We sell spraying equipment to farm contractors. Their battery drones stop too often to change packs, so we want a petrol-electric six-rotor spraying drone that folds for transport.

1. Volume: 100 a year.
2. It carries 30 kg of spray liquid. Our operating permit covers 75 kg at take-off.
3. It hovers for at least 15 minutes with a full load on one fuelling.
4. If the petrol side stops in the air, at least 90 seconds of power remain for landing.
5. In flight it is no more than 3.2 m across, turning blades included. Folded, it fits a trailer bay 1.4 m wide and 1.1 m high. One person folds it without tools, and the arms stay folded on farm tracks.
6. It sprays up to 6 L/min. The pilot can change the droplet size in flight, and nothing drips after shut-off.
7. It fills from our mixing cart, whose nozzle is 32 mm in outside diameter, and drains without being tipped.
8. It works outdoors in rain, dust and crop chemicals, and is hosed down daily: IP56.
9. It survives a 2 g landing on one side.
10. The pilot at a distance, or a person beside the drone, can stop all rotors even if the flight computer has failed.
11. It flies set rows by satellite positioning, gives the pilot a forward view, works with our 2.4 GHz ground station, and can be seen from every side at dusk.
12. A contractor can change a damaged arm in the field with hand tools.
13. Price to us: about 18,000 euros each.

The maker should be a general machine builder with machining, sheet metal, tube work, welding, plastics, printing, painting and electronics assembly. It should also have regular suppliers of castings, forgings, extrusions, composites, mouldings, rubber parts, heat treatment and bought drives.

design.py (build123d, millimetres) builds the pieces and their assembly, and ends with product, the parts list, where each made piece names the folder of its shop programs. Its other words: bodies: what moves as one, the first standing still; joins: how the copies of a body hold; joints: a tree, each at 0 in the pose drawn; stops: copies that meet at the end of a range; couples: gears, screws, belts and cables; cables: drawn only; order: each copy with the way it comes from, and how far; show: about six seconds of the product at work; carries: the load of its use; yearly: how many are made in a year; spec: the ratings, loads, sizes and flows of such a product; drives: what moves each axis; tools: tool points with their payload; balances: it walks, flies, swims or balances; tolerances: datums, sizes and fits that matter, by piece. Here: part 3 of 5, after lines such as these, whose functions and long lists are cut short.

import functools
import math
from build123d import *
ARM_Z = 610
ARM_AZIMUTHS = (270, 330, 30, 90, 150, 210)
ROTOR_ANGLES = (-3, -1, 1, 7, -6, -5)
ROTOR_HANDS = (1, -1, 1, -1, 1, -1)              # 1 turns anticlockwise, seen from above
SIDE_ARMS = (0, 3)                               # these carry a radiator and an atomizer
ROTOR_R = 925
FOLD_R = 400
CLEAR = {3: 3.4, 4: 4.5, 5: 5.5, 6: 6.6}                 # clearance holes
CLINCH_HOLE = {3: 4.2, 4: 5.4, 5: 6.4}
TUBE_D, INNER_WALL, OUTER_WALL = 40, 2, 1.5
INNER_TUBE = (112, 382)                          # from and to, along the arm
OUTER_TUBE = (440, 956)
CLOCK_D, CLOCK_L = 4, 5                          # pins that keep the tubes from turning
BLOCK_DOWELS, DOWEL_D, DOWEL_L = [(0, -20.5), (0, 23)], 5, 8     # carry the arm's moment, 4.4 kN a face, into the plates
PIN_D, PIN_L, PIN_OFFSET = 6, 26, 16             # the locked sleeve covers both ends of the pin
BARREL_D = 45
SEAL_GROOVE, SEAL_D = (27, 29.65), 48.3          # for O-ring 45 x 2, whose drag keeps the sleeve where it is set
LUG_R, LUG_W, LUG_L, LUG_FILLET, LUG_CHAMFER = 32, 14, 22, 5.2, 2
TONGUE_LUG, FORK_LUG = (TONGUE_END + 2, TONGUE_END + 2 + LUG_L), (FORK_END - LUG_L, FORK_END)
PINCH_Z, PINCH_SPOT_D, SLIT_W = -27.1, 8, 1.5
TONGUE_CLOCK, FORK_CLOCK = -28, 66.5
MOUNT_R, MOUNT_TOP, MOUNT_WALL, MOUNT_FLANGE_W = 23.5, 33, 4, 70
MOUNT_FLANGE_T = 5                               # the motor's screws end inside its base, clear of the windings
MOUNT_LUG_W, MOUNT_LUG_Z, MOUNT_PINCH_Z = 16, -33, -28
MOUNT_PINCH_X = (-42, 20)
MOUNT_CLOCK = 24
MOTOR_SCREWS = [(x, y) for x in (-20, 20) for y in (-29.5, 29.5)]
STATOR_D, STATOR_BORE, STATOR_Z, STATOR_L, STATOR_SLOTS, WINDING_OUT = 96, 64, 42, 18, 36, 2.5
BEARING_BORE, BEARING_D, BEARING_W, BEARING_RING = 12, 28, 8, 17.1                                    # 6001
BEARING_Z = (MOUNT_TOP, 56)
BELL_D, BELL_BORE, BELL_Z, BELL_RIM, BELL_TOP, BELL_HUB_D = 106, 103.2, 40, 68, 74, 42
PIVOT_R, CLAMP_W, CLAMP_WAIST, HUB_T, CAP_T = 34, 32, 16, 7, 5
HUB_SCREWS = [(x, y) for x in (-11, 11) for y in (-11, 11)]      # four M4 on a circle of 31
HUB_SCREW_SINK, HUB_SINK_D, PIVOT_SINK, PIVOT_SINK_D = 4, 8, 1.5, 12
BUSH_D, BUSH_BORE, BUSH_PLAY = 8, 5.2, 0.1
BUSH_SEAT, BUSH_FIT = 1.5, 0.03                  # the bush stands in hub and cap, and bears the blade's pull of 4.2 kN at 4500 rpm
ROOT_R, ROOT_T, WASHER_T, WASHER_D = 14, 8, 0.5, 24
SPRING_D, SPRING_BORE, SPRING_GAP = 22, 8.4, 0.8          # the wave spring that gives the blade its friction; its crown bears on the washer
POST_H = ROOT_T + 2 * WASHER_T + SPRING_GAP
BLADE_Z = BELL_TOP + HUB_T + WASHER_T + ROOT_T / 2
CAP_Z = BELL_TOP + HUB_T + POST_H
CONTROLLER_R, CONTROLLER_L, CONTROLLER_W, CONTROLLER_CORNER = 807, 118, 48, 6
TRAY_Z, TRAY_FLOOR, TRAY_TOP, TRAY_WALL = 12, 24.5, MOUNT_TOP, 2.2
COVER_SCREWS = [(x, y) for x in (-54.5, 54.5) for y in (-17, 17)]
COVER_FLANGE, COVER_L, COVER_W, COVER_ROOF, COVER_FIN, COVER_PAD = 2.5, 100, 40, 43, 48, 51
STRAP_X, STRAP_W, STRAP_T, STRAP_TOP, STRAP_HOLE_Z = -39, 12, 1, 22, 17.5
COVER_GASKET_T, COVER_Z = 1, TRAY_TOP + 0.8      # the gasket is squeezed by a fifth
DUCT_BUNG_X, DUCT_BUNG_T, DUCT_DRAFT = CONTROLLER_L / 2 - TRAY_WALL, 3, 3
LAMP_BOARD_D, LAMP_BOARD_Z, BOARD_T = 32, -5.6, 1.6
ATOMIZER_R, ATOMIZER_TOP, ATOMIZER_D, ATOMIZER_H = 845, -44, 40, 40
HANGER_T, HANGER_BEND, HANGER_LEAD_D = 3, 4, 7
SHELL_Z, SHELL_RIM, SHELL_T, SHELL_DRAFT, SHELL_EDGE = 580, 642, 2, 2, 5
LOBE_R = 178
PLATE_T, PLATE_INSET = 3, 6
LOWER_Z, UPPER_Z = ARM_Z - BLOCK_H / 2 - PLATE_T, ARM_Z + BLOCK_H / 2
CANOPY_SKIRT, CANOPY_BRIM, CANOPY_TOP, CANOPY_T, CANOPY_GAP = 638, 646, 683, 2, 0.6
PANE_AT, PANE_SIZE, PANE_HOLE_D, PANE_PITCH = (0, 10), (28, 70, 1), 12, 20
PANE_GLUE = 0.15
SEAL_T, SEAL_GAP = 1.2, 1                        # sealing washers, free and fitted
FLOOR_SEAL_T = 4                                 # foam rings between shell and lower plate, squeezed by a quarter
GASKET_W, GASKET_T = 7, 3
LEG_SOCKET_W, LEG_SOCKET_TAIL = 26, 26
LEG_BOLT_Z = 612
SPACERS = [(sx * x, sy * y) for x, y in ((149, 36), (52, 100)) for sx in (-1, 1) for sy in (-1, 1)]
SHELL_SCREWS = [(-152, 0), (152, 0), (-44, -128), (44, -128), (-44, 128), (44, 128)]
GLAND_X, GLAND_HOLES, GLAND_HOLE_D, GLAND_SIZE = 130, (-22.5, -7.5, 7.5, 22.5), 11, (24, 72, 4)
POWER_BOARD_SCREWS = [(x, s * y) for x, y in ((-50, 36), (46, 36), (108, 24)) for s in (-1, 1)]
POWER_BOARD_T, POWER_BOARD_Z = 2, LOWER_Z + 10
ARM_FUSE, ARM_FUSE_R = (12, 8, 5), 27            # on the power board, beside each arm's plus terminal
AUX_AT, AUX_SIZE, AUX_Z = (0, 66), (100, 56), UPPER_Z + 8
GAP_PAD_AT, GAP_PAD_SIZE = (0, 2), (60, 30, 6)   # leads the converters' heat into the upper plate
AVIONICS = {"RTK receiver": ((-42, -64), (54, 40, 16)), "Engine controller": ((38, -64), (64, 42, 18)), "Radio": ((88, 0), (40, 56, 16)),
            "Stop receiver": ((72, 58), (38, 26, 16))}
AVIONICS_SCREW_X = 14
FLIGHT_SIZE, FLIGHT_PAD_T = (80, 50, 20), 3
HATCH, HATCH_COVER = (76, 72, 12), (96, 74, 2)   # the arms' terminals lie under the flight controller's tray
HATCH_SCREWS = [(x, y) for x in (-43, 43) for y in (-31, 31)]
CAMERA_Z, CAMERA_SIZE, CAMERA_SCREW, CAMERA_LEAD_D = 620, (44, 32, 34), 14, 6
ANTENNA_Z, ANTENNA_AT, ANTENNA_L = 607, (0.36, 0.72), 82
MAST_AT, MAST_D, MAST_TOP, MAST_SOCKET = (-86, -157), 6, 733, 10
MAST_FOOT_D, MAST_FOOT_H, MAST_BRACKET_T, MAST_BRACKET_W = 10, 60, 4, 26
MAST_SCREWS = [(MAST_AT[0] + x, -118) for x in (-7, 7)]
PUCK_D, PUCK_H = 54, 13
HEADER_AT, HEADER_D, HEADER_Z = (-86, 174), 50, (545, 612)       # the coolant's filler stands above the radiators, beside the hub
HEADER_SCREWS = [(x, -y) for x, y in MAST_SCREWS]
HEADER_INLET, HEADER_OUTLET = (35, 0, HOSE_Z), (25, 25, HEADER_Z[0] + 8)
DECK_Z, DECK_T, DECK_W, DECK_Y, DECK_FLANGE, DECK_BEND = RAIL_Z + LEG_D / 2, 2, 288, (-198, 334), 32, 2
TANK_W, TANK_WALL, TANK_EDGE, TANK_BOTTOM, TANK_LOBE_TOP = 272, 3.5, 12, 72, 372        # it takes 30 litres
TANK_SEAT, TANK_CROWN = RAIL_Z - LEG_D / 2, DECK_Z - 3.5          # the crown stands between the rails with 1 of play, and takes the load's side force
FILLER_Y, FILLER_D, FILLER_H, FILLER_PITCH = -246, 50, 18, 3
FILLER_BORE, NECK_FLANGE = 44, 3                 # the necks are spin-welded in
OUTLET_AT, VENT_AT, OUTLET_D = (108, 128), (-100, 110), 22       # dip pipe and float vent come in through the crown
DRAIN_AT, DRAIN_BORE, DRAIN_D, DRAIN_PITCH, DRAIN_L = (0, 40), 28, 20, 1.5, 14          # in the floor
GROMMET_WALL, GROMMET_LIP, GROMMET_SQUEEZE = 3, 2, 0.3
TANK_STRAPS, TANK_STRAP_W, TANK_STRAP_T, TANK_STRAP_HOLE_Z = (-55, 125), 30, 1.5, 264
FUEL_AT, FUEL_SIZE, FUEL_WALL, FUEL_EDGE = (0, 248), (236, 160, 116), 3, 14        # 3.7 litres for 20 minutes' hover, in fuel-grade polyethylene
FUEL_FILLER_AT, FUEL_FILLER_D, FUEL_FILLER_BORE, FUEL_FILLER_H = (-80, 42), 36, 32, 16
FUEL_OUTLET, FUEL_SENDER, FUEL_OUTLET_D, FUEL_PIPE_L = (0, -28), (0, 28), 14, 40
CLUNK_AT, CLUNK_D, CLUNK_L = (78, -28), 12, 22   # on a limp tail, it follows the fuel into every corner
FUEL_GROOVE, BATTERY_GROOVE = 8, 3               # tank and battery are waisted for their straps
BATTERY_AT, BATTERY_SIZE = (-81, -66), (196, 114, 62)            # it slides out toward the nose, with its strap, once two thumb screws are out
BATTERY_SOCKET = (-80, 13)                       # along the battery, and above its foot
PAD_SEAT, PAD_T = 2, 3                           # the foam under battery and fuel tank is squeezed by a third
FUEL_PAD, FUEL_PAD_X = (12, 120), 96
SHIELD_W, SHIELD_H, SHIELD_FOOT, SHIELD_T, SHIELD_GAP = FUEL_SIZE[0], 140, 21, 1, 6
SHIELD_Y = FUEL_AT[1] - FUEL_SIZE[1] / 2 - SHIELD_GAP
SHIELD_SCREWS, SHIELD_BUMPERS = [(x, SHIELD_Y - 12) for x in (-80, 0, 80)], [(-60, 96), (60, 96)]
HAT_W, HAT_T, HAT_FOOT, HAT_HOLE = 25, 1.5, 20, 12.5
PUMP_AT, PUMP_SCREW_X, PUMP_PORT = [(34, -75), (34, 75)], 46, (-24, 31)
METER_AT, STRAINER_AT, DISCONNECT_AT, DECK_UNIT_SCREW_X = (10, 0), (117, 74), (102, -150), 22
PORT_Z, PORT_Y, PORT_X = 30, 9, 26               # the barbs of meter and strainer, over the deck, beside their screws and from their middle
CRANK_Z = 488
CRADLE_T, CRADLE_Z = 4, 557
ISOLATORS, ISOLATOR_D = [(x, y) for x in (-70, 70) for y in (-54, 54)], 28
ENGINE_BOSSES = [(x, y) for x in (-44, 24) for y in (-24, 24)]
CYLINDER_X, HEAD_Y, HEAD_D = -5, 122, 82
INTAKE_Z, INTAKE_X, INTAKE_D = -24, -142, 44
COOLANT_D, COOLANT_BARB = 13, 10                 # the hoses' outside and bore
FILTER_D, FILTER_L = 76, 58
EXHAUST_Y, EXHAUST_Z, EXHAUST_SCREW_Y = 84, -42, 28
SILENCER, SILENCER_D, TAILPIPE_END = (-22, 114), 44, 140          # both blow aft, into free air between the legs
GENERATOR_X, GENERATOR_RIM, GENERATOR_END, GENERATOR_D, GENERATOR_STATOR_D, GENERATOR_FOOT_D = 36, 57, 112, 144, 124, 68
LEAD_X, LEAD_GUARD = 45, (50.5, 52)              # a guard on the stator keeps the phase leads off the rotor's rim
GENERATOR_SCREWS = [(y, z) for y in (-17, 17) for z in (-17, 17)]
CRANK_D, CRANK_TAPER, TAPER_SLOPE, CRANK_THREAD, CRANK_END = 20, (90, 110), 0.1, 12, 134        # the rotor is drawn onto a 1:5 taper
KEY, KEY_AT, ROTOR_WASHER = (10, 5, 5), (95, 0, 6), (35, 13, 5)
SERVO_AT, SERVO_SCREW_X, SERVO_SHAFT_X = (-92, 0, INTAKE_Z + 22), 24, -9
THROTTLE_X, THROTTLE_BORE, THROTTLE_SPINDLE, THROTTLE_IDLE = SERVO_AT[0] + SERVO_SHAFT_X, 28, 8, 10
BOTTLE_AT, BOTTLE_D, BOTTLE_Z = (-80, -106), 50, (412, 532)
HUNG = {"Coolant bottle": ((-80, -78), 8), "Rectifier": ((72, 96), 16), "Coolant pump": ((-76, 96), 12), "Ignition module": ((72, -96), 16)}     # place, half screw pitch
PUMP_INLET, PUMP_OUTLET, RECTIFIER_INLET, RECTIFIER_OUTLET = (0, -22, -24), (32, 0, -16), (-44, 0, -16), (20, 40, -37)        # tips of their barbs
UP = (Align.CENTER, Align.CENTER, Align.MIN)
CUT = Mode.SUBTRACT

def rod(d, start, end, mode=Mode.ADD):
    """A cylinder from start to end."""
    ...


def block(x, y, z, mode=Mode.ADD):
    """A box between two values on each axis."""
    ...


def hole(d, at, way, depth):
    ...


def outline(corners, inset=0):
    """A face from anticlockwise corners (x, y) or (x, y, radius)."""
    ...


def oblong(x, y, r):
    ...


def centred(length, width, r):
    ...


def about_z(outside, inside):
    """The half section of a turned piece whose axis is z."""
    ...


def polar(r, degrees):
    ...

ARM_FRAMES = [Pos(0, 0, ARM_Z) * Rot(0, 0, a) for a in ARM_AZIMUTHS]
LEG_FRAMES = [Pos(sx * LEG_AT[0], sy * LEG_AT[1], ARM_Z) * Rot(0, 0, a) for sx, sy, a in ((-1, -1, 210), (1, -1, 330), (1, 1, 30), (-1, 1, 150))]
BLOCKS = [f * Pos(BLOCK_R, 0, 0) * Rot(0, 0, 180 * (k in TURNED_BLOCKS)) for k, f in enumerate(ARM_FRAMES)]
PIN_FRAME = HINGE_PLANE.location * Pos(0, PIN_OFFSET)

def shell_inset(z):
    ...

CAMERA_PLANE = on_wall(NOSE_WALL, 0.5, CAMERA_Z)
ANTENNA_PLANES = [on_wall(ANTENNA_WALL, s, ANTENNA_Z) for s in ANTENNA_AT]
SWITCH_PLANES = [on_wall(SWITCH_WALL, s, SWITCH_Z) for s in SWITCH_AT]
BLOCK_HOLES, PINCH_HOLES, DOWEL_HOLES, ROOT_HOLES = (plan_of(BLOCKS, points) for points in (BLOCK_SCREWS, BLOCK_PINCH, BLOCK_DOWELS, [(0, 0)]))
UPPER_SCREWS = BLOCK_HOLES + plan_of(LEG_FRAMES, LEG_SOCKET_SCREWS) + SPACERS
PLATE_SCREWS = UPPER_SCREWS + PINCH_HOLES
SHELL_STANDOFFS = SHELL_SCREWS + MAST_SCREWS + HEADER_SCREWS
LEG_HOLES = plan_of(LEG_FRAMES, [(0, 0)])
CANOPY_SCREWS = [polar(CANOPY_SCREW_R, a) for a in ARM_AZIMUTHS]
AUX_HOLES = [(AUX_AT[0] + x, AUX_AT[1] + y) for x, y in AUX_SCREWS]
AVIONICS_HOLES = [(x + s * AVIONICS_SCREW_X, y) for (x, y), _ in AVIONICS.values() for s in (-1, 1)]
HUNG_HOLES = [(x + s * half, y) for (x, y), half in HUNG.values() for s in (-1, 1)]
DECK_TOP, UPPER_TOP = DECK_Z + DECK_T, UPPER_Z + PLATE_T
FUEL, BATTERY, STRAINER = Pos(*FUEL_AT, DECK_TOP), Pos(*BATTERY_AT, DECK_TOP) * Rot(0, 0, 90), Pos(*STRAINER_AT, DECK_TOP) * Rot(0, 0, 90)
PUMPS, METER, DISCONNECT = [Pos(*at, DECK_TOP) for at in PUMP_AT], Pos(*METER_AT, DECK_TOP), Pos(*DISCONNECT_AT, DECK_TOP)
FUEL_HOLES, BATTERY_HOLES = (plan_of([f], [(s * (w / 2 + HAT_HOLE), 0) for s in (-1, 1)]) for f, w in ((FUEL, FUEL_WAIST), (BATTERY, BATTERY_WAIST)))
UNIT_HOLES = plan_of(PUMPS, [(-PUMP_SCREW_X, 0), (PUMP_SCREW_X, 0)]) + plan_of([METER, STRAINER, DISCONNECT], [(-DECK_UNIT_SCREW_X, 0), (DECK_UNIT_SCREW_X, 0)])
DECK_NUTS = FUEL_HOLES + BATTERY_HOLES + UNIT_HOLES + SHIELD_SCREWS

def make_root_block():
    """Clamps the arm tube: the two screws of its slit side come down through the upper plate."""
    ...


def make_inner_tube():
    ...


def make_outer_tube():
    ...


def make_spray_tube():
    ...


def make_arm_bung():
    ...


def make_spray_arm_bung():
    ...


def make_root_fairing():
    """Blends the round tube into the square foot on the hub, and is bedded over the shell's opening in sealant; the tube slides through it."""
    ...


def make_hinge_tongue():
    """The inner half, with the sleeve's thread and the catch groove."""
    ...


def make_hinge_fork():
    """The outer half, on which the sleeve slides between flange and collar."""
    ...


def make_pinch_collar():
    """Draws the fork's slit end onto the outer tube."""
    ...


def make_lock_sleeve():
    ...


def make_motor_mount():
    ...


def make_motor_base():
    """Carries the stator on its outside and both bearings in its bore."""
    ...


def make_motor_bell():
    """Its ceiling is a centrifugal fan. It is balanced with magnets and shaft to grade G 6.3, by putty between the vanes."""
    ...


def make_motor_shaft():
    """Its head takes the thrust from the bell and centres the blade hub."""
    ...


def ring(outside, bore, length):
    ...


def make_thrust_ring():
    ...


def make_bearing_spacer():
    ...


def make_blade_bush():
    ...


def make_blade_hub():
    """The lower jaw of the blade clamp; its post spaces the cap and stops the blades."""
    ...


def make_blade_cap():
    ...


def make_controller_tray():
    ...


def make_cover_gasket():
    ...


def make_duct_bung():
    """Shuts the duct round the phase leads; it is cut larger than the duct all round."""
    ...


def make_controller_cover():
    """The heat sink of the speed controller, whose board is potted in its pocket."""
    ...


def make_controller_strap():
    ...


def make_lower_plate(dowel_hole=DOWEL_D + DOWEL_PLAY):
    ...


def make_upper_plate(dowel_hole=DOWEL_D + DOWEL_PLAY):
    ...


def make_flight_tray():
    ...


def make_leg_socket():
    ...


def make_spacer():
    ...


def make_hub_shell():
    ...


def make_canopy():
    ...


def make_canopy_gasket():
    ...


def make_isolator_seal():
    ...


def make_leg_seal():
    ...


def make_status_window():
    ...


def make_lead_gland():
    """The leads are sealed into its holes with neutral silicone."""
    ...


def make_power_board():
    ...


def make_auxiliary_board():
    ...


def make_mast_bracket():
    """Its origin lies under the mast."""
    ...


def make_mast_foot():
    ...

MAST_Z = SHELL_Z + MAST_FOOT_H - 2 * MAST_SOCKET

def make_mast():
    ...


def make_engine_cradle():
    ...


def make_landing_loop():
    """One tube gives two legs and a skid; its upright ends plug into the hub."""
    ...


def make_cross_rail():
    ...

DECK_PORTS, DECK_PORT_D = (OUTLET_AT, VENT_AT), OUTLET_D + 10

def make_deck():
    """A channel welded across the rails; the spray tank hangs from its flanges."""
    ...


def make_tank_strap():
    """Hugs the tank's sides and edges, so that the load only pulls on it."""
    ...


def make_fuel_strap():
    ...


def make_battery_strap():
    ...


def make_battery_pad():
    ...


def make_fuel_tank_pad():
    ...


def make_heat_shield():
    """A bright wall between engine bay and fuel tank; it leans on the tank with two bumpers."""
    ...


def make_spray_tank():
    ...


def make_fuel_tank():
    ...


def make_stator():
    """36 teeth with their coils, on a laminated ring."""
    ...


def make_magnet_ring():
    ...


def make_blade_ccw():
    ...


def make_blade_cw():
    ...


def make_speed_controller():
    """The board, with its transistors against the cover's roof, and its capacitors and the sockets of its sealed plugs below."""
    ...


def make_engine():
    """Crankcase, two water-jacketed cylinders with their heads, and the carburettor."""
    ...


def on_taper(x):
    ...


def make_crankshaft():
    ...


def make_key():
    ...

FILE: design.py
def make_generator_stator():
    with BuildPart() as p:
        with BuildSketch(Plane.YZ.offset(GENERATOR_RIM + 2)):
            Circle(GENERATOR_STATOR_D / 2)
            with PolarLocations(GENERATOR_STATOR_D / 2, 24):
                Rectangle(30, 3, mode=CUT)
        extrude(amount=42)
        rod(GENERATOR_FOOT_D, (GENERATOR_X, 0, 0), (GENERATOR_RIM + 2, 0, 0))
        extrude(Plane.YZ.offset(LEAD_GUARD[0]) * outline([(24, -12), (80, -12, 6), (80, 60, 6), (44, 60, 6), (10, 28)]), LEAD_GUARD[1] - LEAD_GUARD[0])
        hole(62, (GENERATOR_X + 10, 0, 0), (1, 0, 0), 60)
        hole(CRANK_D + 4, (GENERATOR_X, 0, 0), (1, 0, 0), 10)
        for y, z in GENERATOR_SCREWS:
            hole(CLEAR[5], (GENERATOR_X, y, z), (1, 0, 0), 10)
    return p.part


def make_generator_rotor():
    """Its hub stands 2 proud of the crankshaft's taper, so that nut and washer draw it tight."""
    magnets, wall, hub = GENERATOR_STATOR_D / 2 + 0.8, GENERATOR_END - 5, 18
    with BuildPart() as p:
        revolve(outline([on_taper(CRANK_TAPER[0]), on_taper(GENERATOR_END), (GENERATOR_END, GENERATOR_D / 2, 6), (GENERATOR_RIM, GENERATOR_D / 2),
                         (GENERATOR_RIM, magnets), (wall, magnets), (wall, hub), (CRANK_TAPER[0], hub)]), Axis.X)
        with BuildSketch(Plane.YZ.offset(GENERATOR_END)):
            with PolarLocations(42, 8):
                Circle(11)
        extrude(amount=-6, mode=CUT)
        block((CRANK_TAPER[0], GENERATOR_END), (-KEY[1] / 2, KEY[1] / 2), (0, KEY_AT[2] + KEY[2] + 0.3), CUT)
    return p.part


def make_silencer():
    with BuildPart() as p:
        rod(SILENCER_D, (SILENCER[0], 0, -30), (SILENCER[1], 0, -30))
        fillet(p.edges().filter_by(GeomType.CIRCLE), 8)
        extrude(centred(28, 2 * EXHAUST_SCREW_Y + 12, 6), -4)
        rod(24, (0, 0, -4), (0, 0, -14))
        rod(16, (SILENCER[1], 0, -30), (TAILPIPE_END, 0, -30))
        rod(SILENCER_D - 2, (SILENCER[0] + 7, 0, -30), (SILENCER[1] - 7, 0, -30), CUT)
        rod(14, (0, 0, -30), (TAILPIPE_END, 0, -30), CUT)
        rod(21, (0, 0, 0), (0, 0, -30), CUT)
        for s in (-1, 1):
            hole(CLEAR[5], (0, s * EXHAUST_SCREW_Y, 0), (0, 0, -1), 4)
    return p.part


def make_air_filter():
    with BuildPart() as p:
        section = [(-14, INTAKE_D / 2), (0, INTAKE_D / 2), (0, 15), (FILTER_L - 8, 15), (FILTER_L - 8, 0), (FILTER_L, 0), (FILTER_L, FILTER_D / 2 - 3, 3),
                   (-2, FILTER_D / 2, 3), (-2, INTAKE_D / 2 + 5), (-14, INTAKE_D / 2 + 5)]
        revolve(outline(section), Axis.X)
    return p.part


def make_throttle_servo():
    with BuildPart() as p:
        extrude(centred(2 * SERVO_SCREW_X + 8, 20, 2), 3)
        extrude(centred(38, 20, 2), 32)
        hole(6, (SERVO_SHAFT_X, 0, 0), (0, 0, 1), 20)
        for s in (-1, 1):
            hole(CLEAR[3], (s * SERVO_SCREW_X, 0, 0), (0, 0, 1), 3)
    return p.part


def make_servo_shaft():
    """Its tongue drives the slot of the throttle's spindle."""
    with BuildPart() as p:
        rod(5.95, (0, 0, 0), (0, 0, 19.9))
        block((-1, 1), (-2.7, 2.7), (-4, 0))
    return p.part


def make_throttle_valve():
    """The carburettor's butterfly; its origin lies in the middle of the bore."""
    top = SERVO_AT[2] - INTAKE_Z
    with BuildPart() as p:
        rod(THROTTLE_SPINDLE, (0, 0, top - 40.9), (0, 0, top))
        rod(THROTTLE_BORE - 0.4, (-0.5, 0, 0), (0.5, 0, 0))
        block((-1, 1), (-THROTTLE_SPINDLE, THROTTLE_SPINDLE), (top - 4.5, top), CUT)
    return p.part


def grommet(bore, seat, wall):
    """A top-hat bush that is squeezed between its pipe and a wall; its origin lies on the wall's outside."""
    r, lip = seat / 2 + GROMMET_SQUEEZE, seat / 2 + GROMMET_LIP
    with BuildPart() as p:
        outside = [(r - 1, -wall - GROMMET_LIP), (r + 0.5, -wall), (r, -wall), (r, 0), (lip, 0), (lip, GROMMET_LIP)]
        revolve(about_z(outside, [(bore / 2 - GROMMET_SQUEEZE, z) for z in (-wall - GROMMET_LIP, GROMMET_LIP)]), Axis.Z)
    return p.part


def make_isolator():
    height = LOWER_Z - CRADLE_Z - CRADLE_T
    with BuildPart() as p:
        r = ISOLATOR_D / 2
        revolve(about_z([(r, 0), (r, 3), (r - 3, height / 2, 12), (r, height - 3), (r, height)], [(0, 0), (0, height)]), Axis.Z)
        hole(6, (0, 0, 0), (0, 0, 1), 10)
        hole(6, (0, 0, height), (0, 0, -1), 10)
    return p.part


def hung_holes(name):
    for s in (-1, 1):
        hole(4, (s * HUNG[name][1], 0, 0), (0, 0, -1), 8)


BOTTLE_INLET, BOTTLE_OUTLET = (24, -26, BOTTLE_Z[0] + 50), (0, 35, BOTTLE_Z[0] + 8)


def make_coolant_bottle():
    """A closed pot before the pump, with a strainer inside and a bleed screw on top."""
    y, low, high = BOTTLE_AT[1] - HUNG["Coolant bottle"][0][1], BOTTLE_Z[0] - CRADLE_Z, BOTTLE_Z[1] - CRADLE_Z
    inlet, outlet = (Vector(at) + (0, y, -CRADLE_Z) for at in (BOTTLE_INLET, BOTTLE_OUTLET))
    with BuildPart() as p:
        rod(BOTTLE_D, (0, y, low), (0, y, high))
        fillet(p.edges().filter_by(GeomType.CIRCLE), 4)
        rod(BOTTLE_D + 1.5, (0, y, low + 28), (0, y, low + 31))
        extrude(Plane.XY.offset(high) * Pos(0, y) * outline([polar(6, 60 * k) for k in range(6)]), 8)
        block((-13, 13), (-6, 5), (high - 30, 0))
        rod(14, (0, y, low + 66), (27, y - 29, low + 66))
        rod(COOLANT_BARB, inlet + (0, 0, 16), inlet)
        rod(COOLANT_BARB, (0, y, outlet.Z), outlet)
        rod(BOTTLE_D - 4, (0, y, low + 3), (0, y, high - 3), CUT)
        hung_holes("Coolant bottle")
    return p.part

def make_header_tank():
    """Lies in the hot hose, the circuit's highest, and carries the filler; its origin is on the floor."""
    (low, high), reach = HEADER_Z, HEADER_SCREWS[0][1] - HEADER_AT[1]
    with BuildPart() as p:
        rod(HEADER_D, (0, 0, low), (0, 0, high))
        fillet(p.edges().filter_by(GeomType.CIRCLE), 4)
        add(Pos(0, 0, high + 11) * screw_cap(34, 11, 12))
        rod(34, (0, 0, high), (0, 0, high + 11))
        for tip in (HEADER_INLET, HEADER_OUTLET):
            rod(COOLANT_BARB, (0, 0, tip[2]), tip)
        extrude(Plane.XY.offset(SHELL_Z - MAST_BRACKET_T) * oblong((-MAST_BRACKET_W / 2, MAST_BRACKET_W / 2), (reach - 6, 0), 5), MAST_BRACKET_T)
        rod(HEADER_D - 4, (0, 0, low + 3), (0, 0, high - 3), CUT)
        for x, _ in HEADER_SCREWS:
            hole(CLEAR[3], (x - HEADER_AT[0], reach, SHELL_Z), (0, 0, -1), MAST_BRACKET_T)
    return p.part


def make_rectifier():
    """The coolant passes its cold plate; all five leads end in lugs on M8 studs."""
    with BuildPart() as p:
        extrude(oblong((-32, 28), (-12, 28), 3), -62)
        rod(COOLANT_BARB, (0, *RECTIFIER_INLET[1:]), RECTIFIER_INLET)
        rod(COOLANT_BARB, (RECTIFIER_OUTLET[0], 0, RECTIFIER_OUTLET[2]), RECTIFIER_OUTLET)
        hung_holes("Rectifier")
    return p.part


def make_coolant_pump():
    z = PUMP_INLET[2]
    with BuildPart() as p:
        rod(44, (0, -10, z), (0, 44, z))
        block((-18, 18), (-7, 7), (z, 0))
        rod(COOLANT_BARB, (0, 0, z), PUMP_INLET)
        rod(COOLANT_BARB, (0, *PUMP_OUTLET[1:]), PUMP_OUTLET)
        hung_holes("Coolant pump")
    return p.part


def make_ignition_module():
    with BuildPart() as p:
        extrude(centred(56, 40, 4), -30)
        hung_holes("Ignition module")
    return p.part


def filler_neck(d, height, seat):
    """A threaded neck with a welding flange; its origin lies on the tank's outside."""
    with BuildPart() as p:
        outside = [(seat / 2 - 0.2, -NECK_FLANGE), (seat / 2 - 0.2, 0), (d / 2 + NECK_FLANGE, 0), (d / 2 + NECK_FLANGE, NECK_FLANGE), (d / 2, NECK_FLANGE), (d / 2, height)]
        revolve(about_z(outside, [(seat / 2 - 2, -NECK_FLANGE), (seat / 2 - 2, height)]), Axis.Z)
    return p.part


def screw_cap(neck, height, ribs):
    """A ribbed cap; its origin is the middle of the face that seals on the neck."""
    with BuildPart() as p:
        with BuildSketch(Plane.XY.offset(-height)):
            Circle(neck / 2 + 3)
            with PolarLocations(neck / 2 + 3, ribs):
                Rectangle(3, 3)
        extrude(amount=height + 3)
        hole(neck, (0, 0, 0), (0, 0, -1), height)
    return p.part


def make_filler_cap():
    with BuildPart() as p:
        add(screw_cap(FILLER_D, FILLER_H - 4, 16))
        rod(16, (0, 0, 3), (0, 0, 6))
    return p.part


def make_fuel_cap():
    with BuildPart() as p:
        add(screw_cap(FUEL_FILLER_D, FUEL_FILLER_H - 4, 12))
        rod(12, (0, 0, 3), (0, 0, 6))
    return p.part


def make_fuel_outlet():
    """An elbow whose inner pipe takes the clunk's tail."""
    with BuildPart() as p:
        rod(FUEL_OUTLET_D - 2 * GROMMET_WALL, (0, 0, -10), (0, 0, 0))
        rod(14, (0, 0, 0), (0, 0, 11))
        rod(5, (0, 0, 7), (-16, 0, 7))
        rod(5, (0, 0, 0), (0, 0, -FUEL_PIPE_L))
    return p.part


def make_fuel_clunk():
    with BuildPart() as p:
        rod(CLUNK_D, (6 - CLUNK_L / 2, 0, 0), (CLUNK_L / 2, 0, 0))
        rod(4, (-CLUNK_L / 2, 0, 0), (0, 0, 0))
    return p.part


def make_fuel_sender():
    with BuildPart() as p:
        rod(FUEL_OUTLET_D - 2 * GROMMET_WALL, (0, 0, 4 - FUEL_SIZE[2]), (0, 0, 0))
        rod(20, (0, 0, 0), (0, 0, 10))
    return p.part


OUTLET_Z = TANK_CROWN + GROMMET_LIP
OUTLET_BARB = (0, -18, DECK_TOP + PORT_Z - OUTLET_Z)


def make_tank_outlet():
    """A rigid dip pipe that ends 3 above the floor, with an elbow on top."""
    foot, top = TANK_BOTTOM + TANK_WALL + 3 - OUTLET_Z, OUTLET_BARB[2]
    with BuildPart() as p:
        rod(12, (0, 0, foot), (0, 0, 0))
        rod(OUTLET_D - 2 * GROMMET_WALL, (0, 0, -12), (0, 0, top + 7))
        rod(26, (0, 0, 0), (0, 0, 3))
        rod(10, (0, 0, top), OUTLET_BARB)
        rod(9, (0, 0, foot), (0, 0, top + 4), CUT)
        rod(7, (0, 0, top), OUTLET_BARB, CUT)
    return p.part


def make_tank_vent():
    """Lets the air out of the crown as the tank fills, and shuts on liquid."""
    with BuildPart() as p:
        rod(OUTLET_D - 2 * GROMMET_WALL, (0, 0, -8), (0, 0, 0))
        rod(24, (0, 0, 0), (0, 0, 30))
        rod(10, (0, 0, 30), (0, 0, 36))
    return p.part


def make_drain_boss():
    """Its side holes lie level with the floor; its origin is on the tank's outside."""
    with BuildPart() as p:
        outside = [(DRAIN_BORE / 2 + 6, -NECK_FLANGE), (DRAIN_BORE / 2 + 6, 0), (DRAIN_BORE / 2 - 0.2, 0), (DRAIN_BORE / 2 - 0.2, DRAIN_L - NECK_FLANGE)]
        revolve(about_z(outside, [(DRAIN_D / 2, -NECK_FLANGE), (DRAIN_D / 2, DRAIN_L - NECK_FLANGE)]), Axis.Z)
        rod(6, (-DRAIN_BORE, 0, TANK_WALL + 3), (DRAIN_BORE, 0, TANK_WALL + 3), CUT)
    return p.part


def make_drain_plug():
    with BuildPart() as p:
        rod(DRAIN_D + 10, (0, 0, -3), (0, 0, 0))
        rod(DRAIN_D, (0, 0, 0), (0, 0, DRAIN_L - 2))
        with BuildSketch(Plane.XY.offset(-3)):
            RegularPolygon(5, 6, major_radius=False)
        extrude(amount=8, mode=CUT)
    return p.part


def footed(half, width):
    extrude(centred(2 * half + 12, width, 4), 3)
    for s in (-1, 1):
        hole(CLEAR[4], (s * half, 0, 0), (0, 0, 1), 3)


def make_spray_pump():
    """Motor toward +x, head toward -x with a port on each side."""
    with BuildPart() as p:
        footed(PUMP_SCREW_X, 36)
        rod(42, (-8, 0, 23), (40, 0, 23))
        extrude(Plane.YZ.offset(-40) * oblong((-23, 23), (2, 48), 6), 32)
        rod(6, (PUMP_PORT[0], -PUMP_PORT[1], PORT_Z), (*PUMP_PORT, PORT_Z))
    return p.part


def make_flow_meter():
    with BuildPart() as p:
        footed(DECK_UNIT_SCREW_X, 30)
        extrude(centred(32, 30, 6), 38)
        rod(10, (0, PORT_Y, PORT_Z), (PORT_X, PORT_Y, PORT_Z))
        rod(6, (0, -PORT_X, PORT_Z), (0, PORT_X, PORT_Z))
    return p.part


def make_line_strainer():
    """Its cap unscrews, and the screen lifts out."""
    with BuildPart() as p:
        footed(DECK_UNIT_SCREW_X, 30)
        rod(26, (0, 0, 0), (0, 0, 54))
        add(Pos(0, 0, 54) * screw_cap(26, 10, 12))
        rod(10, (-PORT_X, PORT_Y, PORT_Z), (PORT_X, PORT_Y, PORT_Z))
    return p.part


def make_battery_disconnect():
    with BuildPart() as p:
        footed(DECK_UNIT_SCREW_X, 40)
        extrude(centred(34, 44, 4), 36)
        rod(20, (0, -22, 20), (0, -28, 20))
        block((-3, 3), (-28, -40), (6, 34))
    return p.part


def make_battery():
    with BuildPart() as p:
        Box(*BATTERY_SIZE, align=UP)
        fillet(p.edges(), 8)
        with Locations((-BATTERY_SIZE[0] / 2, 0), (BATTERY_SIZE[0] / 2, 0)):
            Box(2 * BATTERY_GROOVE, HAT_W + 1, BATTERY_SIZE[2], align=UP, mode=CUT)
        with Locations((BATTERY_SOCKET[0], -BATTERY_SIZE[1] / 2, BATTERY_SOCKET[1])):
            Box(26, 20, 14)
    return p.part


def avionics_box(name):
    length, width, height = AVIONICS[name][1]
    with BuildPart() as p:
        extrude(centred(length, width, 4), height)
        chamfer(p.faces().sort_by(Axis.Z)[-1].edges(), 1.5)
        for s in (-1, 1):
            hole(3, (s * AVIONICS_SCREW_X, 0, 0), (0, 0, 1), 7)
    return p.part


def make_rtk_receiver():
    return avionics_box("RTK receiver")


def make_engine_controller():
    return avionics_box("Engine controller")


def make_radio():
    return avionics_box("Radio")


def make_stop_receiver():
    return avionics_box("Stop receiver")


def make_arm_fuse():
    with BuildPart() as p:
        extrude(centred(*ARM_FUSE[:2], 1), ARM_FUSE[2])
    return p.part


def make_flight_controller():
    length, width, height = FLIGHT_SIZE
    with BuildPart() as p:
        extrude(centred(length, width, 5), height - 6)
        extrude(centred(38, 38, 4), height)
    return p.part


def make_flight_pad():
    with BuildPart() as p:
        extrude(centred(FLIGHT_SIZE[0] - 6, FLIGHT_SIZE[1] - 6, 4), FLIGHT_PAD_T)
    return p.part


def make_gap_pad():
    with BuildPart() as p:
        Box(*GAP_PAD_SIZE, align=UP)
    return p.part


def make_shield_bumper():
    with BuildPart() as p:
        Cylinder(5, SHIELD_GAP + 1, align=UP)
    return p.part


def make_camera():
    """Its back is bedded on the shell in silicone."""
    width, height, depth = CAMERA_SIZE
    with BuildPart() as p:
        extrude(centred(width, height, 3), depth)
        fillet(p.faces().sort_by(Axis.Z)[-1].edges().filter_by(Axis.X).sort_by(Axis.Y)[-1], 2.5)
        rod(18, (0, 0, depth), (0, 0, depth + 4))
        for s in (-1, 1):
            hole(3, (s * CAMERA_SCREW, 0, 0), (0, 0, 1), 7)
    return p.part


def make_rod_antenna():
    with BuildPart() as p:
        rod(6, (0, 0, -7), (0, 0, 0))
        rod(10, (0, 0, 0), (0, 0, 18))
        rod(7, (0, 0, 13), (0, ANTENNA_L, 13))
        fillet(p.edges().filter_by(GeomType.CIRCLE).sort_by(Axis.Y)[-1], 2.5)
    return p.part


def make_satellite_antenna():
    r = PUCK_D / 2
    with BuildPart() as p:
        revolve(about_z([(7, -3), (7, 0), (r, 0, 3), (r, PUCK_H - 2, 5), (12, PUCK_H)], [(0, -3), (0, PUCK_H)]), Axis.Z)
        hole(MAST_D + 0.1, (0, 0, -3), (0, 0, 1), MAST_SOCKET)
    return p.part


# ================================================================ standard parts
SCREW_HEADS = {"ISO4762": {3: (5.5, 3), 4: (7, 4), 5: (8.5, 5), 6: (10, 6)}, "ISO7380": {3: (5.7, 1.65), 4: (7.6, 2.2), 5: (9.5, 2.75), 6: (10.5, 3.3)}, "TAPPING": {2.9: (5.5, 2.4)},
               "ISO4017": {4: (7, 2.8), 5: (8, 3.5), 6: (10, 4)}}


@functools.cache
def screw(name):
    standard, size = name.split()
    d, length = (float(v) for v in size.lstrip("M").split("x"))
    head, height = SCREW_HEADS[standard][d]
    if standard == "ISO4017":
        return hex_screw(d, length, head, height)
    with BuildPart() as p:
        top = [(head / 2, height)] if standard == "ISO4762" else [(head / 2, 0.25 * height), (0.42 * head, 0.65 * height), (0.26 * head, height)]
        revolve(about_z([(0.39 * d, -length), (d / 2, 0.12 * d - length), (d / 2, 0), (head / 2, 0), *top], [(0, -length), (0, height)]), Axis.Z)
        with BuildSketch(Plane.XY.offset(height)):
            RegularPolygon(0.38 * d if standard == "ISO4762" else 0.3 * d, 6, major_radius=False)
        extrude(amount=-0.55 * height, mode=CUT)
    return p.part


def hex_screw(d, length, across, height):
    with BuildPart() as p:
        with BuildSketch():
            RegularPolygon(across / 2, 6, major_radius=False)
        extrude(amount=height)
        rod(d, (0, 0, -length), (0, 0, 0))
    return p.part


def nut(d, across, height):
    with BuildPart() as p:
        with BuildSketch():
            RegularPolygon(across / 2, 6, major_radius=False)
            Circle(d / 2, mode=CUT)
        extrude(amount=height)
    return p.part


def make_thumb_screw():
    with BuildPart() as p:
        rod(4, (0, 0, -6), (0, 0, 0))
        rod(8, (0, 0, 0), (0, 0, 6))
        rod(16, (0, 0, 6), (0, 0, 9.5))
    return p.part


def clinch_nut(d, body, height=2):
    with BuildPart() as p:
        Cylinder(body / 2, height, align=UP)
        rod(CLINCH_HOLE[d], (0, 0, -0.9), (0, 0, 0))
        hole(d, (0, 0, -1), (0, 0, 1), 4)
    return p.part


def dowel(d, length):
    with BuildPart() as p:
        Cylinder(d / 2, length, align=UP)
        chamfer(p.edges().filter_by(GeomType.CIRCLE), d / 10)
    return p.part


def make_sleeve_seal():
    with BuildPart() as p:
        Torus(BARREL_D / 2 + 1, 1)
    return p.part


def make_toggle_switch():
    with BuildPart() as p:
        block((-6.5, 6.5), (-4, 4), (-13, -SHELL_T - SEAL_GAP))
        block((-5, 5), (-0.4, 0.4), (-18, -13))
        rod(6, (0, 0, -SHELL_T - SEAL_GAP), (0, 0, 5))
        rod(3, (0, 0, 5), (0, 0, 14.7))
    return p.part


# ================================================================ where the pieces stand
FLIP, ALONG_X, BACK_X, ALONG_Y, BACK_Y = Rot(180, 0, 0), Rot(0, 90, 0), Rot(0, -90, 0), Rot(-90, 0, 0), Rot(90, 0, 0)      # turn a piece's z that way
ARMS = range(len(ARM_FRAMES))
PLAIN_ARMS = [k for k in ARMS if k not in SIDE_ARMS]
FOLDS = [f * Pos(FOLD_R, 0, 0) for f in ARM_FRAMES]
PODS = [f * Pos(ROTOR_R, 0, 0) for f in ARM_FRAMES]
MOUNT_PINCH = [Pos(x, MOUNT_LUG_W / 2, MOUNT_PINCH_Z) * ALONG_Y for x in MOUNT_PINCH_X]
ROTORS = [f * Rot(0, 0, 90 + a) for f, a in zip(PODS, ROTOR_ANGLES)]
PIVOTS = [f * Rot(0, 0, a) * Pos(PIVOT_R, 0, 0) for f in ROTORS for a in (0, 180)]
CONTROLLERS = [f * Pos(CONTROLLER_R, 0, 0) for f in ARM_FRAMES]
LAMPS = [f * Pos(OUTER_TUBE[1], 0, 0) * ALONG_X for f in ARM_FRAMES]
SIDES = [ARM_FRAMES[k] for k in SIDE_ARMS]
ATOMIZERS = [f * Pos(ATOMIZER_R, 0, ATOMIZER_TOP) for f in SIDES]
ENGINE = Pos(0, 0, CRANK_Z)
THROTTLE = ENGINE * Pos(THROTTLE_X, 0, INTAKE_Z) * Rot(0, 0, THROTTLE_IDLE)
SILENCERS = [ENGINE * Pos(CYLINDER_X, s * EXHAUST_Y, EXHAUST_Z) for s in (-1, 1)]
FUEL_TOP = FUEL * Pos(0, 0, PAD_SEAT + FUEL_SIZE[2])
CLUNK = FUEL * Pos(*CLUNK_AT, PAD_SEAT + FUEL_WALL + CLUNK_D / 2)
FLIGHT_Z = UPPER_TOP + HATCH_COVER[2]
# The screws of the engine cradle have hexagon heads: a spanner reaches them from the side, under the hub.
SCREWS = {
    "Lower plate screw, thread lock": "ISO7380 M4x10", "Upper plate screw, thread lock": "ISO7380 M4x10", "Hinge pinch screw, thread lock": "ISO4762 M4x14",
    "Mount pinch screw, thread lock": "ISO4762 M4x16", "Motor screw, thread lock": "ISO4762 M4x10", "Shaft screw, thread lock": "ISO7380 M5x10",
    "Hub screw, thread lock": "ISO4762 M4x10", "Blade screw, thread lock": "ISO7380 M5x20", "Cover screw": "TAPPING 2.9x9.5", "Strap screw": "TAPPING 2.9x6.5",
    "Radiator screw, thread lock": "ISO7380 M4x8", "Atomizer screw, thread lock": "ISO7380 M3x8", "Leg screw, thread lock": "ISO4017 M5x40",
    "Shell screw, nylon patch": "ISO7380 M3x8", "Canopy screw, nylon patch": "ISO7380 M3x8", "Board screw, thread lock": "ISO7380 M3x8", "Avionics screw, thread lock": "ISO7380 M3x8",
    "Camera screw, nylon patch": "ISO7380 M3x8", "Bracket screw, nylon patch": "ISO7380 M3x12", "Mast screw, thread lock": "ISO7380 M4x10", "Isolator screw, thread lock": "ISO4017 M6x12",
    "Engine screw, thread lock": "ISO4017 M6x16", "Cradle screw, thread lock": "ISO4017 M4x10", "Generator screw, thread lock": "ISO4762 M5x20",
    "Silencer screw, thread lock": "ISO4762 M5x12", "Servo screw, thread lock": "ISO7380 M3x8", "Tank screw, thread lock": "ISO7380 M5x6",
    "Hold-down screw, thread lock": "ISO7380 M4x6", "Deck screw, thread lock": "ISO7380 M4x8", "Shield screw, thread lock": "ISO7380 M4x6",
    "Root pinch screw, thread lock": "ISO4762 M4x35", "Root screw, thread lock": "ISO7380 M4x10", "Tray screw, thread lock": "ISO7380 M3x8", "Spinner screw, thread lock": "ISO7380 M3x6",
    "Hanger pinch screw, thread lock": "ISO4762 M4x20",
}
FULL_NAME = {name.split(",")[0]: name for name in SCREWS}


def put(piece, frames, *places):
    """A copy at each of the places in each of the frames."""
    return [frame * place * piece for frame in frames for place in places or [Pos()]]


def fasten(name, frames, *places):
    return put(screw(SCREWS[FULL_NAME[name]]), frames, *places)


def level(points, z, turned=Rot()):
    return [Pos(x, y, z) * turned for x, y in points]


if __name__ == "__main__":
    clocking_pin, blade_washer = dowel(CLOCK_D, CLOCK_L), ring(WASHER_D, BUSH_D + BUSH_PLAY, WASHER_T)
    assembly = Compound(children=[
        *put(make_landing_loop(), [Rot(), Rot(0, 0, 180)]),  # Landing loop
        *put(make_cross_rail(), [Rot(), Rot(0, 0, 180)]),  # Cross rail
        Pos(0, 0, DECK_Z) * make_deck(),  # Deck-1
        *put(clinch_nut(4, 7.9), level(DECK_NUTS, DECK_Z, FLIP)),  # Deck nut
        *put(clinch_nut(5, 8.7), [Pos(s * (DECK_W / 2 - DECK_T), y, TANK_STRAP_HOLE_Z) * Rot(0, -90 * s, 0) for y in TANK_STRAPS for s in (-1, 1)]),  # Flange nut
        Pos() * make_spray_tank(),  # Spray tank-1
        Pos(0, FILLER_Y, TANK_LOBE_TOP) * filler_neck(FILLER_D, FILLER_H, FILLER_BORE),  # Filler neck-1
        Pos(0, FILLER_Y, TANK_LOBE_TOP + FILLER_H) * make_filler_cap(),  # Filler cap-1
        *put(grommet(OUTLET_D - 2 * GROMMET_WALL, OUTLET_D, TANK_WALL), level(DECK_PORTS, TANK_CROWN)),  # Tank grommet
        Pos(*OUTLET_AT, OUTLET_Z) * make_tank_outlet(),  # Tank outlet-1
        Pos(*VENT_AT, OUTLET_Z) * make_tank_vent(),  # Tank vent-1
        Pos(*DRAIN_AT, TANK_BOTTOM) * make_drain_boss(),  # Drain boss-1
        Pos(*DRAIN_AT, TANK_BOTTOM - NECK_FLANGE) * make_drain_plug(),  # Drain plug-1
        *put(make_tank_strap(), [Pos(0, y, 0) for y in TANK_STRAPS]),  # Tank strap
        *fasten("Tank screw", [Pos(s * (DECK_W / 2 + TANK_STRAP_T), y, TANK_STRAP_HOLE_Z) * Rot(0, 90 * s, 0) for y in TANK_STRAPS for s in (-1, 1)]),  # Tank screw, thread lock
        *put(make_fuel_tank_pad(), [FUEL], Pos(-FUEL_PAD_X, 0), Pos(FUEL_PAD_X, 0)),  # Fuel tank pad
        FUEL * Pos(0, 0, PAD_SEAT) * make_fuel_tank(),  # Fuel tank-1
        FUEL_TOP * Pos(*FUEL_FILLER_AT) * filler_neck(FUEL_FILLER_D, FUEL_FILLER_H, FUEL_FILLER_BORE),  # Fuel neck-1
        FUEL_TOP * Pos(*FUEL_FILLER_AT, FUEL_FILLER_H) * make_fuel_cap(),  # Fuel cap-1
        *put(grommet(FUEL_OUTLET_D - 2 * GROMMET_WALL, FUEL_OUTLET_D, FUEL_WALL), [FUEL_TOP], *level((FUEL_OUTLET, FUEL_SENDER), 0)),  # Fuel grommet
        FUEL_TOP * Pos(*FUEL_OUTLET, GROMMET_LIP) * make_fuel_outlet(),  # Fuel outlet-1
        FUEL_TOP * Pos(*FUEL_SENDER, GROMMET_LIP) * make_fuel_sender(),  # Fuel sender-1
        CLUNK * make_fuel_clunk(),  # Fuel clunk-1
        FUEL * make_fuel_strap(),  # Fuel strap-1
        *fasten("Hold-down screw", level(FUEL_HOLES, DECK_TOP + HAT_T)),  # Hold-down screw, thread lock
        Pos(0, 0, DECK_TOP) * make_heat_shield(),  # Heat shield-1
        *put(make_shield_bumper(), [Pos(x, SHIELD_Y, DECK_TOP + z) * ALONG_Y for x, z in SHIELD_BUMPERS]),  # Shield bumper
        *fasten("Shield screw", level(SHIELD_SCREWS, DECK_TOP + SHIELD_T)),  # Shield screw, thread lock
        BATTERY * make_battery_pad(),  # Battery pad-1
        BATTERY * Pos(0, 0, PAD_SEAT) * make_battery(),  # Battery-1
        BATTERY * make_battery_strap(),  # Battery strap-1
        *put(make_thumb_screw(), level(BATTERY_HOLES, DECK_TOP + HAT_T)),  # Thumb screw
        *put(make_spray_pump(), PUMPS),  # Spray pump
        METER * make_flow_meter(),  # Flow meter-1
        STRAINER * make_line_strainer(),  # Line strainer-1
        DISCONNECT * make_battery_disconnect(),  # Battery disconnect-1
        *fasten("Deck screw", level(UNIT_HOLES, DECK_TOP + 3)),  # Deck screw, thread lock

        Pos(0, 0, LOWER_Z) * make_lower_plate(),  # Lower plate-1
        Pos(0, 0, UPPER_Z) * make_upper_plate(),  # Upper plate-1
        *put(make_root_block(), BLOCKS),  # Root block
        *put(dowel(DOWEL_D, DOWEL_L), BLOCKS, *level(BLOCK_DOWELS, LOWER_Z - ARM_Z), *level(BLOCK_DOWELS, UPPER_TOP - ARM_Z, FLIP)),  # Block dowel
        *put(make_leg_socket(), LEG_FRAMES),  # Leg socket
        *put(make_spacer(), level(SPACERS, ARM_Z)),  # Spacer
        *fasten("Lower plate screw", level(PLATE_SCREWS, LOWER_Z, FLIP)),  # Lower plate screw, thread lock
        *fasten("Upper plate screw", level(UPPER_SCREWS, UPPER_TOP)),  # Upper plate screw, thread lock
        *fasten("Root pinch screw", level(PINCH_HOLES, UPPER_TOP)),  # Root pinch screw, thread lock
        *put(clinch_nut(4, 7.9), level(ROOT_HOLES, UPPER_TOP)),  # Root nut
        *fasten("Root screw", level(ROOT_HOLES, UPPER_TOP + 2)),  # Root screw, thread lock
        *fasten("Leg screw", LEG_FRAMES, Pos(-LEG_SOCKET_TAIL, 0, LEG_BOLT_Z - ARM_Z) * BACK_X),  # Leg screw, thread lock
        *put(ring(CLINCH_HOLE[3], 3, 6), level(SHELL_STANDOFFS, LOWER_Z + PLATE_T, FLIP)),  # Shell standoff
        *put(ring(CLINCH_HOLE[3], 3, POWER_BOARD_Z - LOWER_Z), level(POWER_BOARD_SCREWS, LOWER_Z)),  # Power board standoff
        *put(ring(CLINCH_HOLE[3], 3, AUX_Z - UPPER_Z), level(AUX_HOLES, UPPER_Z)),  # Auxiliary board standoff
        *put(ring(CLINCH_HOLE[3], 3, CANOPY_BRIM - CANOPY_T - UPPER_Z), level(CANOPY_SCREWS, UPPER_Z)),  # Canopy standoff
        Pos(0, 0, POWER_BOARD_Z) * make_power_board(),  # Power board-1
        *put(make_arm_fuse(), [Rot(0, 0, a + 30) * Pos(ARM_FUSE_R, 0, POWER_BOARD_Z + POWER_BOARD_T) for a in ARM_AZIMUTHS]),  # Arm fuse
        Pos(*AUX_AT, UPPER_TOP) * Pos(*GAP_PAD_AT) * make_gap_pad(),  # Gap pad-1
        Pos(*AUX_AT, AUX_Z) * make_auxiliary_board(),  # Auxiliary board-1
        *fasten("Board screw", level(POWER_BOARD_SCREWS, POWER_BOARD_Z + POWER_BOARD_T) + level(AUX_HOLES, AUX_Z + BOARD_T)),  # Board screw, thread lock
        *put(clinch_nut(3, 6.3, 1.5), level(HATCH_SCREWS, UPPER_Z, FLIP)),  # Tray nut
        Pos(0, 0, UPPER_TOP) * make_flight_tray(),  # Flight tray-1
        *fasten("Tray screw", level(HATCH_SCREWS, FLIGHT_Z)),  # Tray screw, thread lock
        Pos(0, 0, FLIGHT_Z) * make_flight_pad(),  # Flight controller pad-1
        Pos(0, 0, FLIGHT_Z + FLIGHT_PAD_T) * make_flight_controller(),  # Flight controller-1
        Pos(*AVIONICS["RTK receiver"][0], UPPER_TOP) * make_rtk_receiver(),  # RTK receiver-1
        Pos(*AVIONICS["Engine controller"][0], UPPER_TOP) * make_engine_controller(),  # Engine controller-1
        Pos(*AVIONICS["Radio"][0], UPPER_TOP) * make_radio(),  # Radio-1
        Pos(*AVIONICS["Stop receiver"][0], UPPER_TOP) * make_stop_receiver(),  # Stop receiver-1
        *fasten("Avionics screw", level(AVIONICS_HOLES, UPPER_Z, FLIP)),  # Avionics screw, thread lock
        Pos() * make_hub_shell(),  # Hub shell-1
        *put(make_lead_gland(), level([(-GLAND_X, 0), (GLAND_X, 0)], LOWER_Z - GLAND_SIZE[2])),  # Lead gland
        *put(make_isolator_seal(), level(ISOLATORS, LOWER_Z - FLOOR_SEAL_T)),  # Isolator seal
        *put(make_leg_seal(), level(LEG_HOLES, LOWER_Z - FLOOR_SEAL_T)),  # Leg seal
        *put(ring(7, 3, SEAL_T), level(SHELL_SCREWS, SHELL_Z, FLIP) + level(CANOPY_SCREWS, CANOPY_BRIM)),  # Screw seal
        *fasten("Shell screw", level(SHELL_SCREWS, SHELL_Z - SEAL_GAP, FLIP)),  # Shell screw, nylon patch
        Pos() * make_canopy(),  # Canopy-1
        Pos(0, 0, CANOPY_BRIM - CANOPY_T - GASKET_T) * make_canopy_gasket(),  # Canopy gasket-1
        Pos(*PANE_AT, CANOPY_TOP + PANE_GLUE) * make_status_window(),  # Status window-1
        *fasten("Canopy screw", level(CANOPY_SCREWS, CANOPY_BRIM + SEAL_GAP)),  # Canopy screw, nylon patch
        CAMERA_PLANE.location * make_camera(),  # Camera-1
        *fasten("Camera screw", [CAMERA_PLANE.location], *level([(-CAMERA_SCREW, 0), (CAMERA_SCREW, 0)], -SHELL_T, FLIP)),  # Camera screw, nylon patch
        *put(make_rod_antenna(), [p.location for p in ANTENNA_PLANES]),  # Rod antenna
        *put(nut(6, 10, 3), [p.location for p in ANTENNA_PLANES], Pos(0, 0, -SHELL_T - SEAL_GAP) * FLIP),  # Antenna nut
        *put(ring(10, 6, SEAL_T), [p.location for p in ANTENNA_PLANES + SWITCH_PLANES], Pos(0, 0, -SHELL_T) * FLIP),  # Bulkhead seal
        SWITCH_PLANES[0].location * make_toggle_switch(),  # Kill switch-1
        SWITCH_PLANES[1].location * make_toggle_switch(),  # Arming switch-1
        *put(nut(6, 10, 3), [p.location for p in SWITCH_PLANES]),  # Switch nut
        Pos(*MAST_AT, SHELL_Z - MAST_BRACKET_T) * make_mast_bracket(),  # Mast bracket-1
        Pos(*HEADER_AT) * make_header_tank(),  # Header tank-1
        *fasten("Bracket screw", level(MAST_SCREWS + HEADER_SCREWS, SHELL_Z - MAST_BRACKET_T, FLIP)),  # Bracket screw, nylon patch
        Pos(*MAST_AT, SHELL_Z) * make_mast_foot(),  # Mast foot-1
        *fasten("Mast screw", level([MAST_AT], SHELL_Z - MAST_BRACKET_T, FLIP)),  # Mast screw, thread lock
        Pos(*MAST_AT, MAST_Z) * make_mast(),  # Mast-1
        Pos(*MAST_AT, MAST_TOP) * make_satellite_antenna(),  # Satellite antenna-1

        Pos(0, 0, CRADLE_Z) * make_engine_cradle(),  # Engine cradle-1
        *put(make_isolator(), level(ISOLATORS, CRADLE_Z + CRADLE_T)),  # Isolator
        *fasten("Isolator screw", level(ISOLATORS, CRADLE_Z, FLIP) + level(ISOLATORS, LOWER_Z + PLATE_T)),  # Isolator screw, thread lock
        ENGINE * make_engine(),  # Engine-1
        ENGINE * make_crankshaft(),  # Crankshaft-1
        *fasten("Engine screw", level(ENGINE_BOSSES, CRADLE_Z + CRADLE_T)),  # Engine screw, thread lock
        ENGINE * make_generator_stator(),  # Generator stator-1
        *fasten("Generator screw", [ENGINE * Pos(GENERATOR_X + 10, y, z) * ALONG_X for y, z in GENERATOR_SCREWS]),  # Generator screw, thread lock
        ENGINE * Pos(*KEY_AT) * make_key(),  # Generator key-1
        ENGINE * make_generator_rotor(),  # Generator rotor-1
        ENGINE * Pos(GENERATOR_END, 0, 0) * ALONG_X * ring(*ROTOR_WASHER),  # Generator washer-1
        ENGINE * Pos(GENERATOR_END + ROTOR_WASHER[2], 0, 0) * ALONG_X * nut(CRANK_THREAD, 18, 14.4),  # Generator nut-1
        *put(make_silencer(), SILENCERS),  # Silencer
        *fasten("Silencer screw", SILENCERS, *level([(0, -EXHAUST_SCREW_Y), (0, EXHAUST_SCREW_Y)], -4, FLIP)),  # Silencer screw, thread lock
        ENGINE * Pos(INTAKE_X, 0, INTAKE_Z) * Rot(0, 0, 180) * make_air_filter(),  # Air filter-1
        ENGINE * Pos(*SERVO_AT) * make_throttle_servo(),  # Throttle servo-1
        THROTTLE * Pos(0, 0, SERVO_AT[2] - INTAKE_Z) * make_servo_shaft(),  # Servo shaft-1
        THROTTLE * make_throttle_valve(),  # Throttle valve-1
        *fasten("Servo screw", [ENGINE * Pos(*SERVO_AT)], *level([(-SERVO_SCREW_X, 0), (SERVO_SCREW_X, 0)], 3)),  # Servo screw, thread lock
        Pos(*HUNG["Coolant bottle"][0], CRADLE_Z) * make_coolant_bottle(),  # Coolant bottle-1
        Pos(*HUNG["Rectifier"][0], CRADLE_Z) * make_rectifier(),  # Rectifier-1
        Pos(*HUNG["Coolant pump"][0], CRADLE_Z) * make_coolant_pump(),  # Coolant pump-1
        Pos(*HUNG["Ignition module"][0], CRADLE_Z) * make_ignition_module(),  # Ignition module-1
        *fasten("Cradle screw", level(HUNG_HOLES, CRADLE_Z + CRADLE_T)),  # Cradle screw, thread lock

        *put(make_inner_tube(), ARM_FRAMES, Pos(INNER_TUBE[0], 0, 0)),  # Inner tube
        *put(make_arm_bung(), [ARM_FRAMES[k] for k in PLAIN_ARMS], Plane.YZ.offset(INNER_TUBE[0] + 2).location),  # Arm bung
        *put(make_spray_arm_bung(), SIDES, Plane.YZ.offset(INNER_TUBE[0] + 2).location),  # Spray arm bung
        *put(make_root_fairing(), ARM_FRAMES, Pos(LOBE_R - shell_inset(ARM_Z), 0, 0)),  # Root fairing

        *put(make_hinge_fork(), FOLDS),  # Hinge fork
        *put(make_hinge_tongue(), FOLDS),  # Hinge tongue
        *put(dowel(PIN_D, PIN_L), FOLDS, PIN_FRAME * Pos(0, 0, -PIN_L / 2)),  # Hinge pin
        *put(make_sleeve_seal(), FOLDS, Pos(sum(SEAL_GROOVE) / 2, 0, 0) * ALONG_X),  # Sleeve seal
        *put(make_lock_sleeve(), FOLDS),  # Lock sleeve
        *put(make_pinch_collar(), FOLDS, Pos(FORK_LUG[0], 0, 0)),  # Pinch collar
        *put(clocking_pin, FOLDS, *[Pos(x, BARREL_D / 2 - 0.1, 0) * BACK_Y for x in (TONGUE_CLOCK, FORK_CLOCK)]),  # Clocking pin
        *fasten("Hinge pinch screw", FOLDS, *[Pos(sum(lug) / 2, LUG_W / 2, PINCH_Z) * ALONG_Y for lug in (TONGUE_LUG, FORK_LUG)]),  # Hinge pinch screw, thread lock
        *put(make_outer_tube(), [ARM_FRAMES[k] for k in PLAIN_ARMS], Pos(OUTER_TUBE[0], 0, 0)),  # Outer tube
        *put(make_spray_tube(), SIDES, Pos(OUTER_TUBE[0], 0, 0)),  # Spray arm tube
        *put(make_motor_mount(), PODS),  # Motor mount
        *put(clocking_pin, PODS, Pos(MOUNT_CLOCK, MOUNT_R, 0) * BACK_Y),  # Mount pin
        *fasten("Mount pinch screw", [PODS[k] for k in PLAIN_ARMS], *MOUNT_PINCH),  # Mount pinch screw, thread lock
        *fasten("Hanger pinch screw", [PODS[k] * Pos(0, HANGER_T, 0) for k in SIDE_ARMS], *MOUNT_PINCH),  # Hanger pinch screw, thread lock
        *put(make_motor_base(), PODS),  # Motor base
        *fasten("Motor screw", PODS, *level(MOTOR_SCREWS, MOUNT_TOP - MOUNT_FLANGE_T, FLIP)),  # Motor screw, thread lock
        *put(make_stator(), PODS, Pos(0, 0, STATOR_Z)),  # Motor stator
        *put(ring(BEARING_D, BEARING_RING, BEARING_W), PODS, *[Pos(0, 0, z) for z in BEARING_Z]),  # Bearing outer ring
        *put(ring(BEARING_RING, BEARING_BORE, BEARING_W), PODS, *[Pos(0, 0, z) for z in BEARING_Z]),  # Bearing inner ring
        *put(make_motor_bell(), ROTORS),  # Motor bell
        *put(make_magnet_ring(), ROTORS, Pos(0, 0, STATOR_Z - 1)),  # Motor magnet rotor
        *put(make_motor_shaft(), ROTORS),  # Motor shaft
        *put(make_thrust_ring(), ROTORS, Pos(0, 0, BEARING_Z[1] + BEARING_W)),  # Thrust ring
        *put(make_bearing_spacer(), ROTORS, Pos(0, 0, BEARING_Z[0] + BEARING_W)),  # Bearing spacer
        *put(ring(15, 5.3, 1.2), ROTORS, Pos(0, 0, BEARING_Z[0]) * FLIP),  # Shaft washer
        *fasten("Shaft screw", ROTORS, Pos(0, 0, BEARING_Z[0] - 1.2) * FLIP),  # Shaft screw, thread lock
        *put(make_blade_hub(), ROTORS, Pos(0, 0, BELL_TOP)),  # Blade hub
        *put(make_blade_cap(), ROTORS, Pos(0, 0, CAP_Z)),  # Blade cap
        *fasten("Hub screw", ROTORS, *level(HUB_SCREWS, BELL_TOP + HUB_T - HUB_SCREW_SINK)),  # Hub screw, thread lock
        *put(make_blade_bush(), PIVOTS, Pos(0, 0, CAP_Z - POST_H - BUSH_SEAT)),  # Blade bush
        *put(blade_washer, PIVOTS, Pos(0, 0, CAP_Z - POST_H), Pos(0, 0, BLADE_Z + ROOT_T / 2)),  # Blade washer
        *put(ring(SPRING_D, SPRING_BORE, SPRING_GAP), PIVOTS, Pos(0, 0, CAP_Z - SPRING_GAP)),  # Blade spring
        *fasten("Blade screw", PIVOTS, Pos(0, 0, CAP_Z + CAP_T - PIVOT_SINK)),  # Blade screw, thread lock
        *put(make_blade_ccw(), [p for k, p in enumerate(PIVOTS) if ROTOR_HANDS[k // 2] > 0], Pos(0, 0, BLADE_Z)),  # Propeller blade CCW
        *put(make_blade_cw(), [p for k, p in enumerate(PIVOTS) if ROTOR_HANDS[k // 2] < 0], Pos(0, 0, BLADE_Z)),  # Propeller blade CW
        *put(make_controller_tray(), CONTROLLERS),  # Controller tray
        *put(make_duct_bung(), CONTROLLERS, Plane.YZ.offset(DUCT_BUNG_X).location),  # Duct bung
        *put(make_cover_gasket(), CONTROLLERS, Pos(0, 0, TRAY_TOP)),  # Cover gasket
        *put(make_controller_cover(), CONTROLLERS, Pos(0, 0, COVER_Z)),  # Controller cover
        *put(make_speed_controller(), CONTROLLERS, Pos(0, 0, COVER_Z)),  # Speed controller
        *fasten("Cover screw", CONTROLLERS, *level(COVER_SCREWS, COVER_Z + COVER_FLANGE)),  # Cover screw
        *put(make_controller_strap(), CONTROLLERS, Pos(STRAP_X, 0, 0)),  # Controller strap
        *fasten("Strap screw", CONTROLLERS, *[Pos(STRAP_X, s * (TUBE_D / 2 + STRAP_T), STRAP_HOLE_Z) * Rot(-90 * s, 0, 0) for s in (-1, 1)]),  # Strap screw
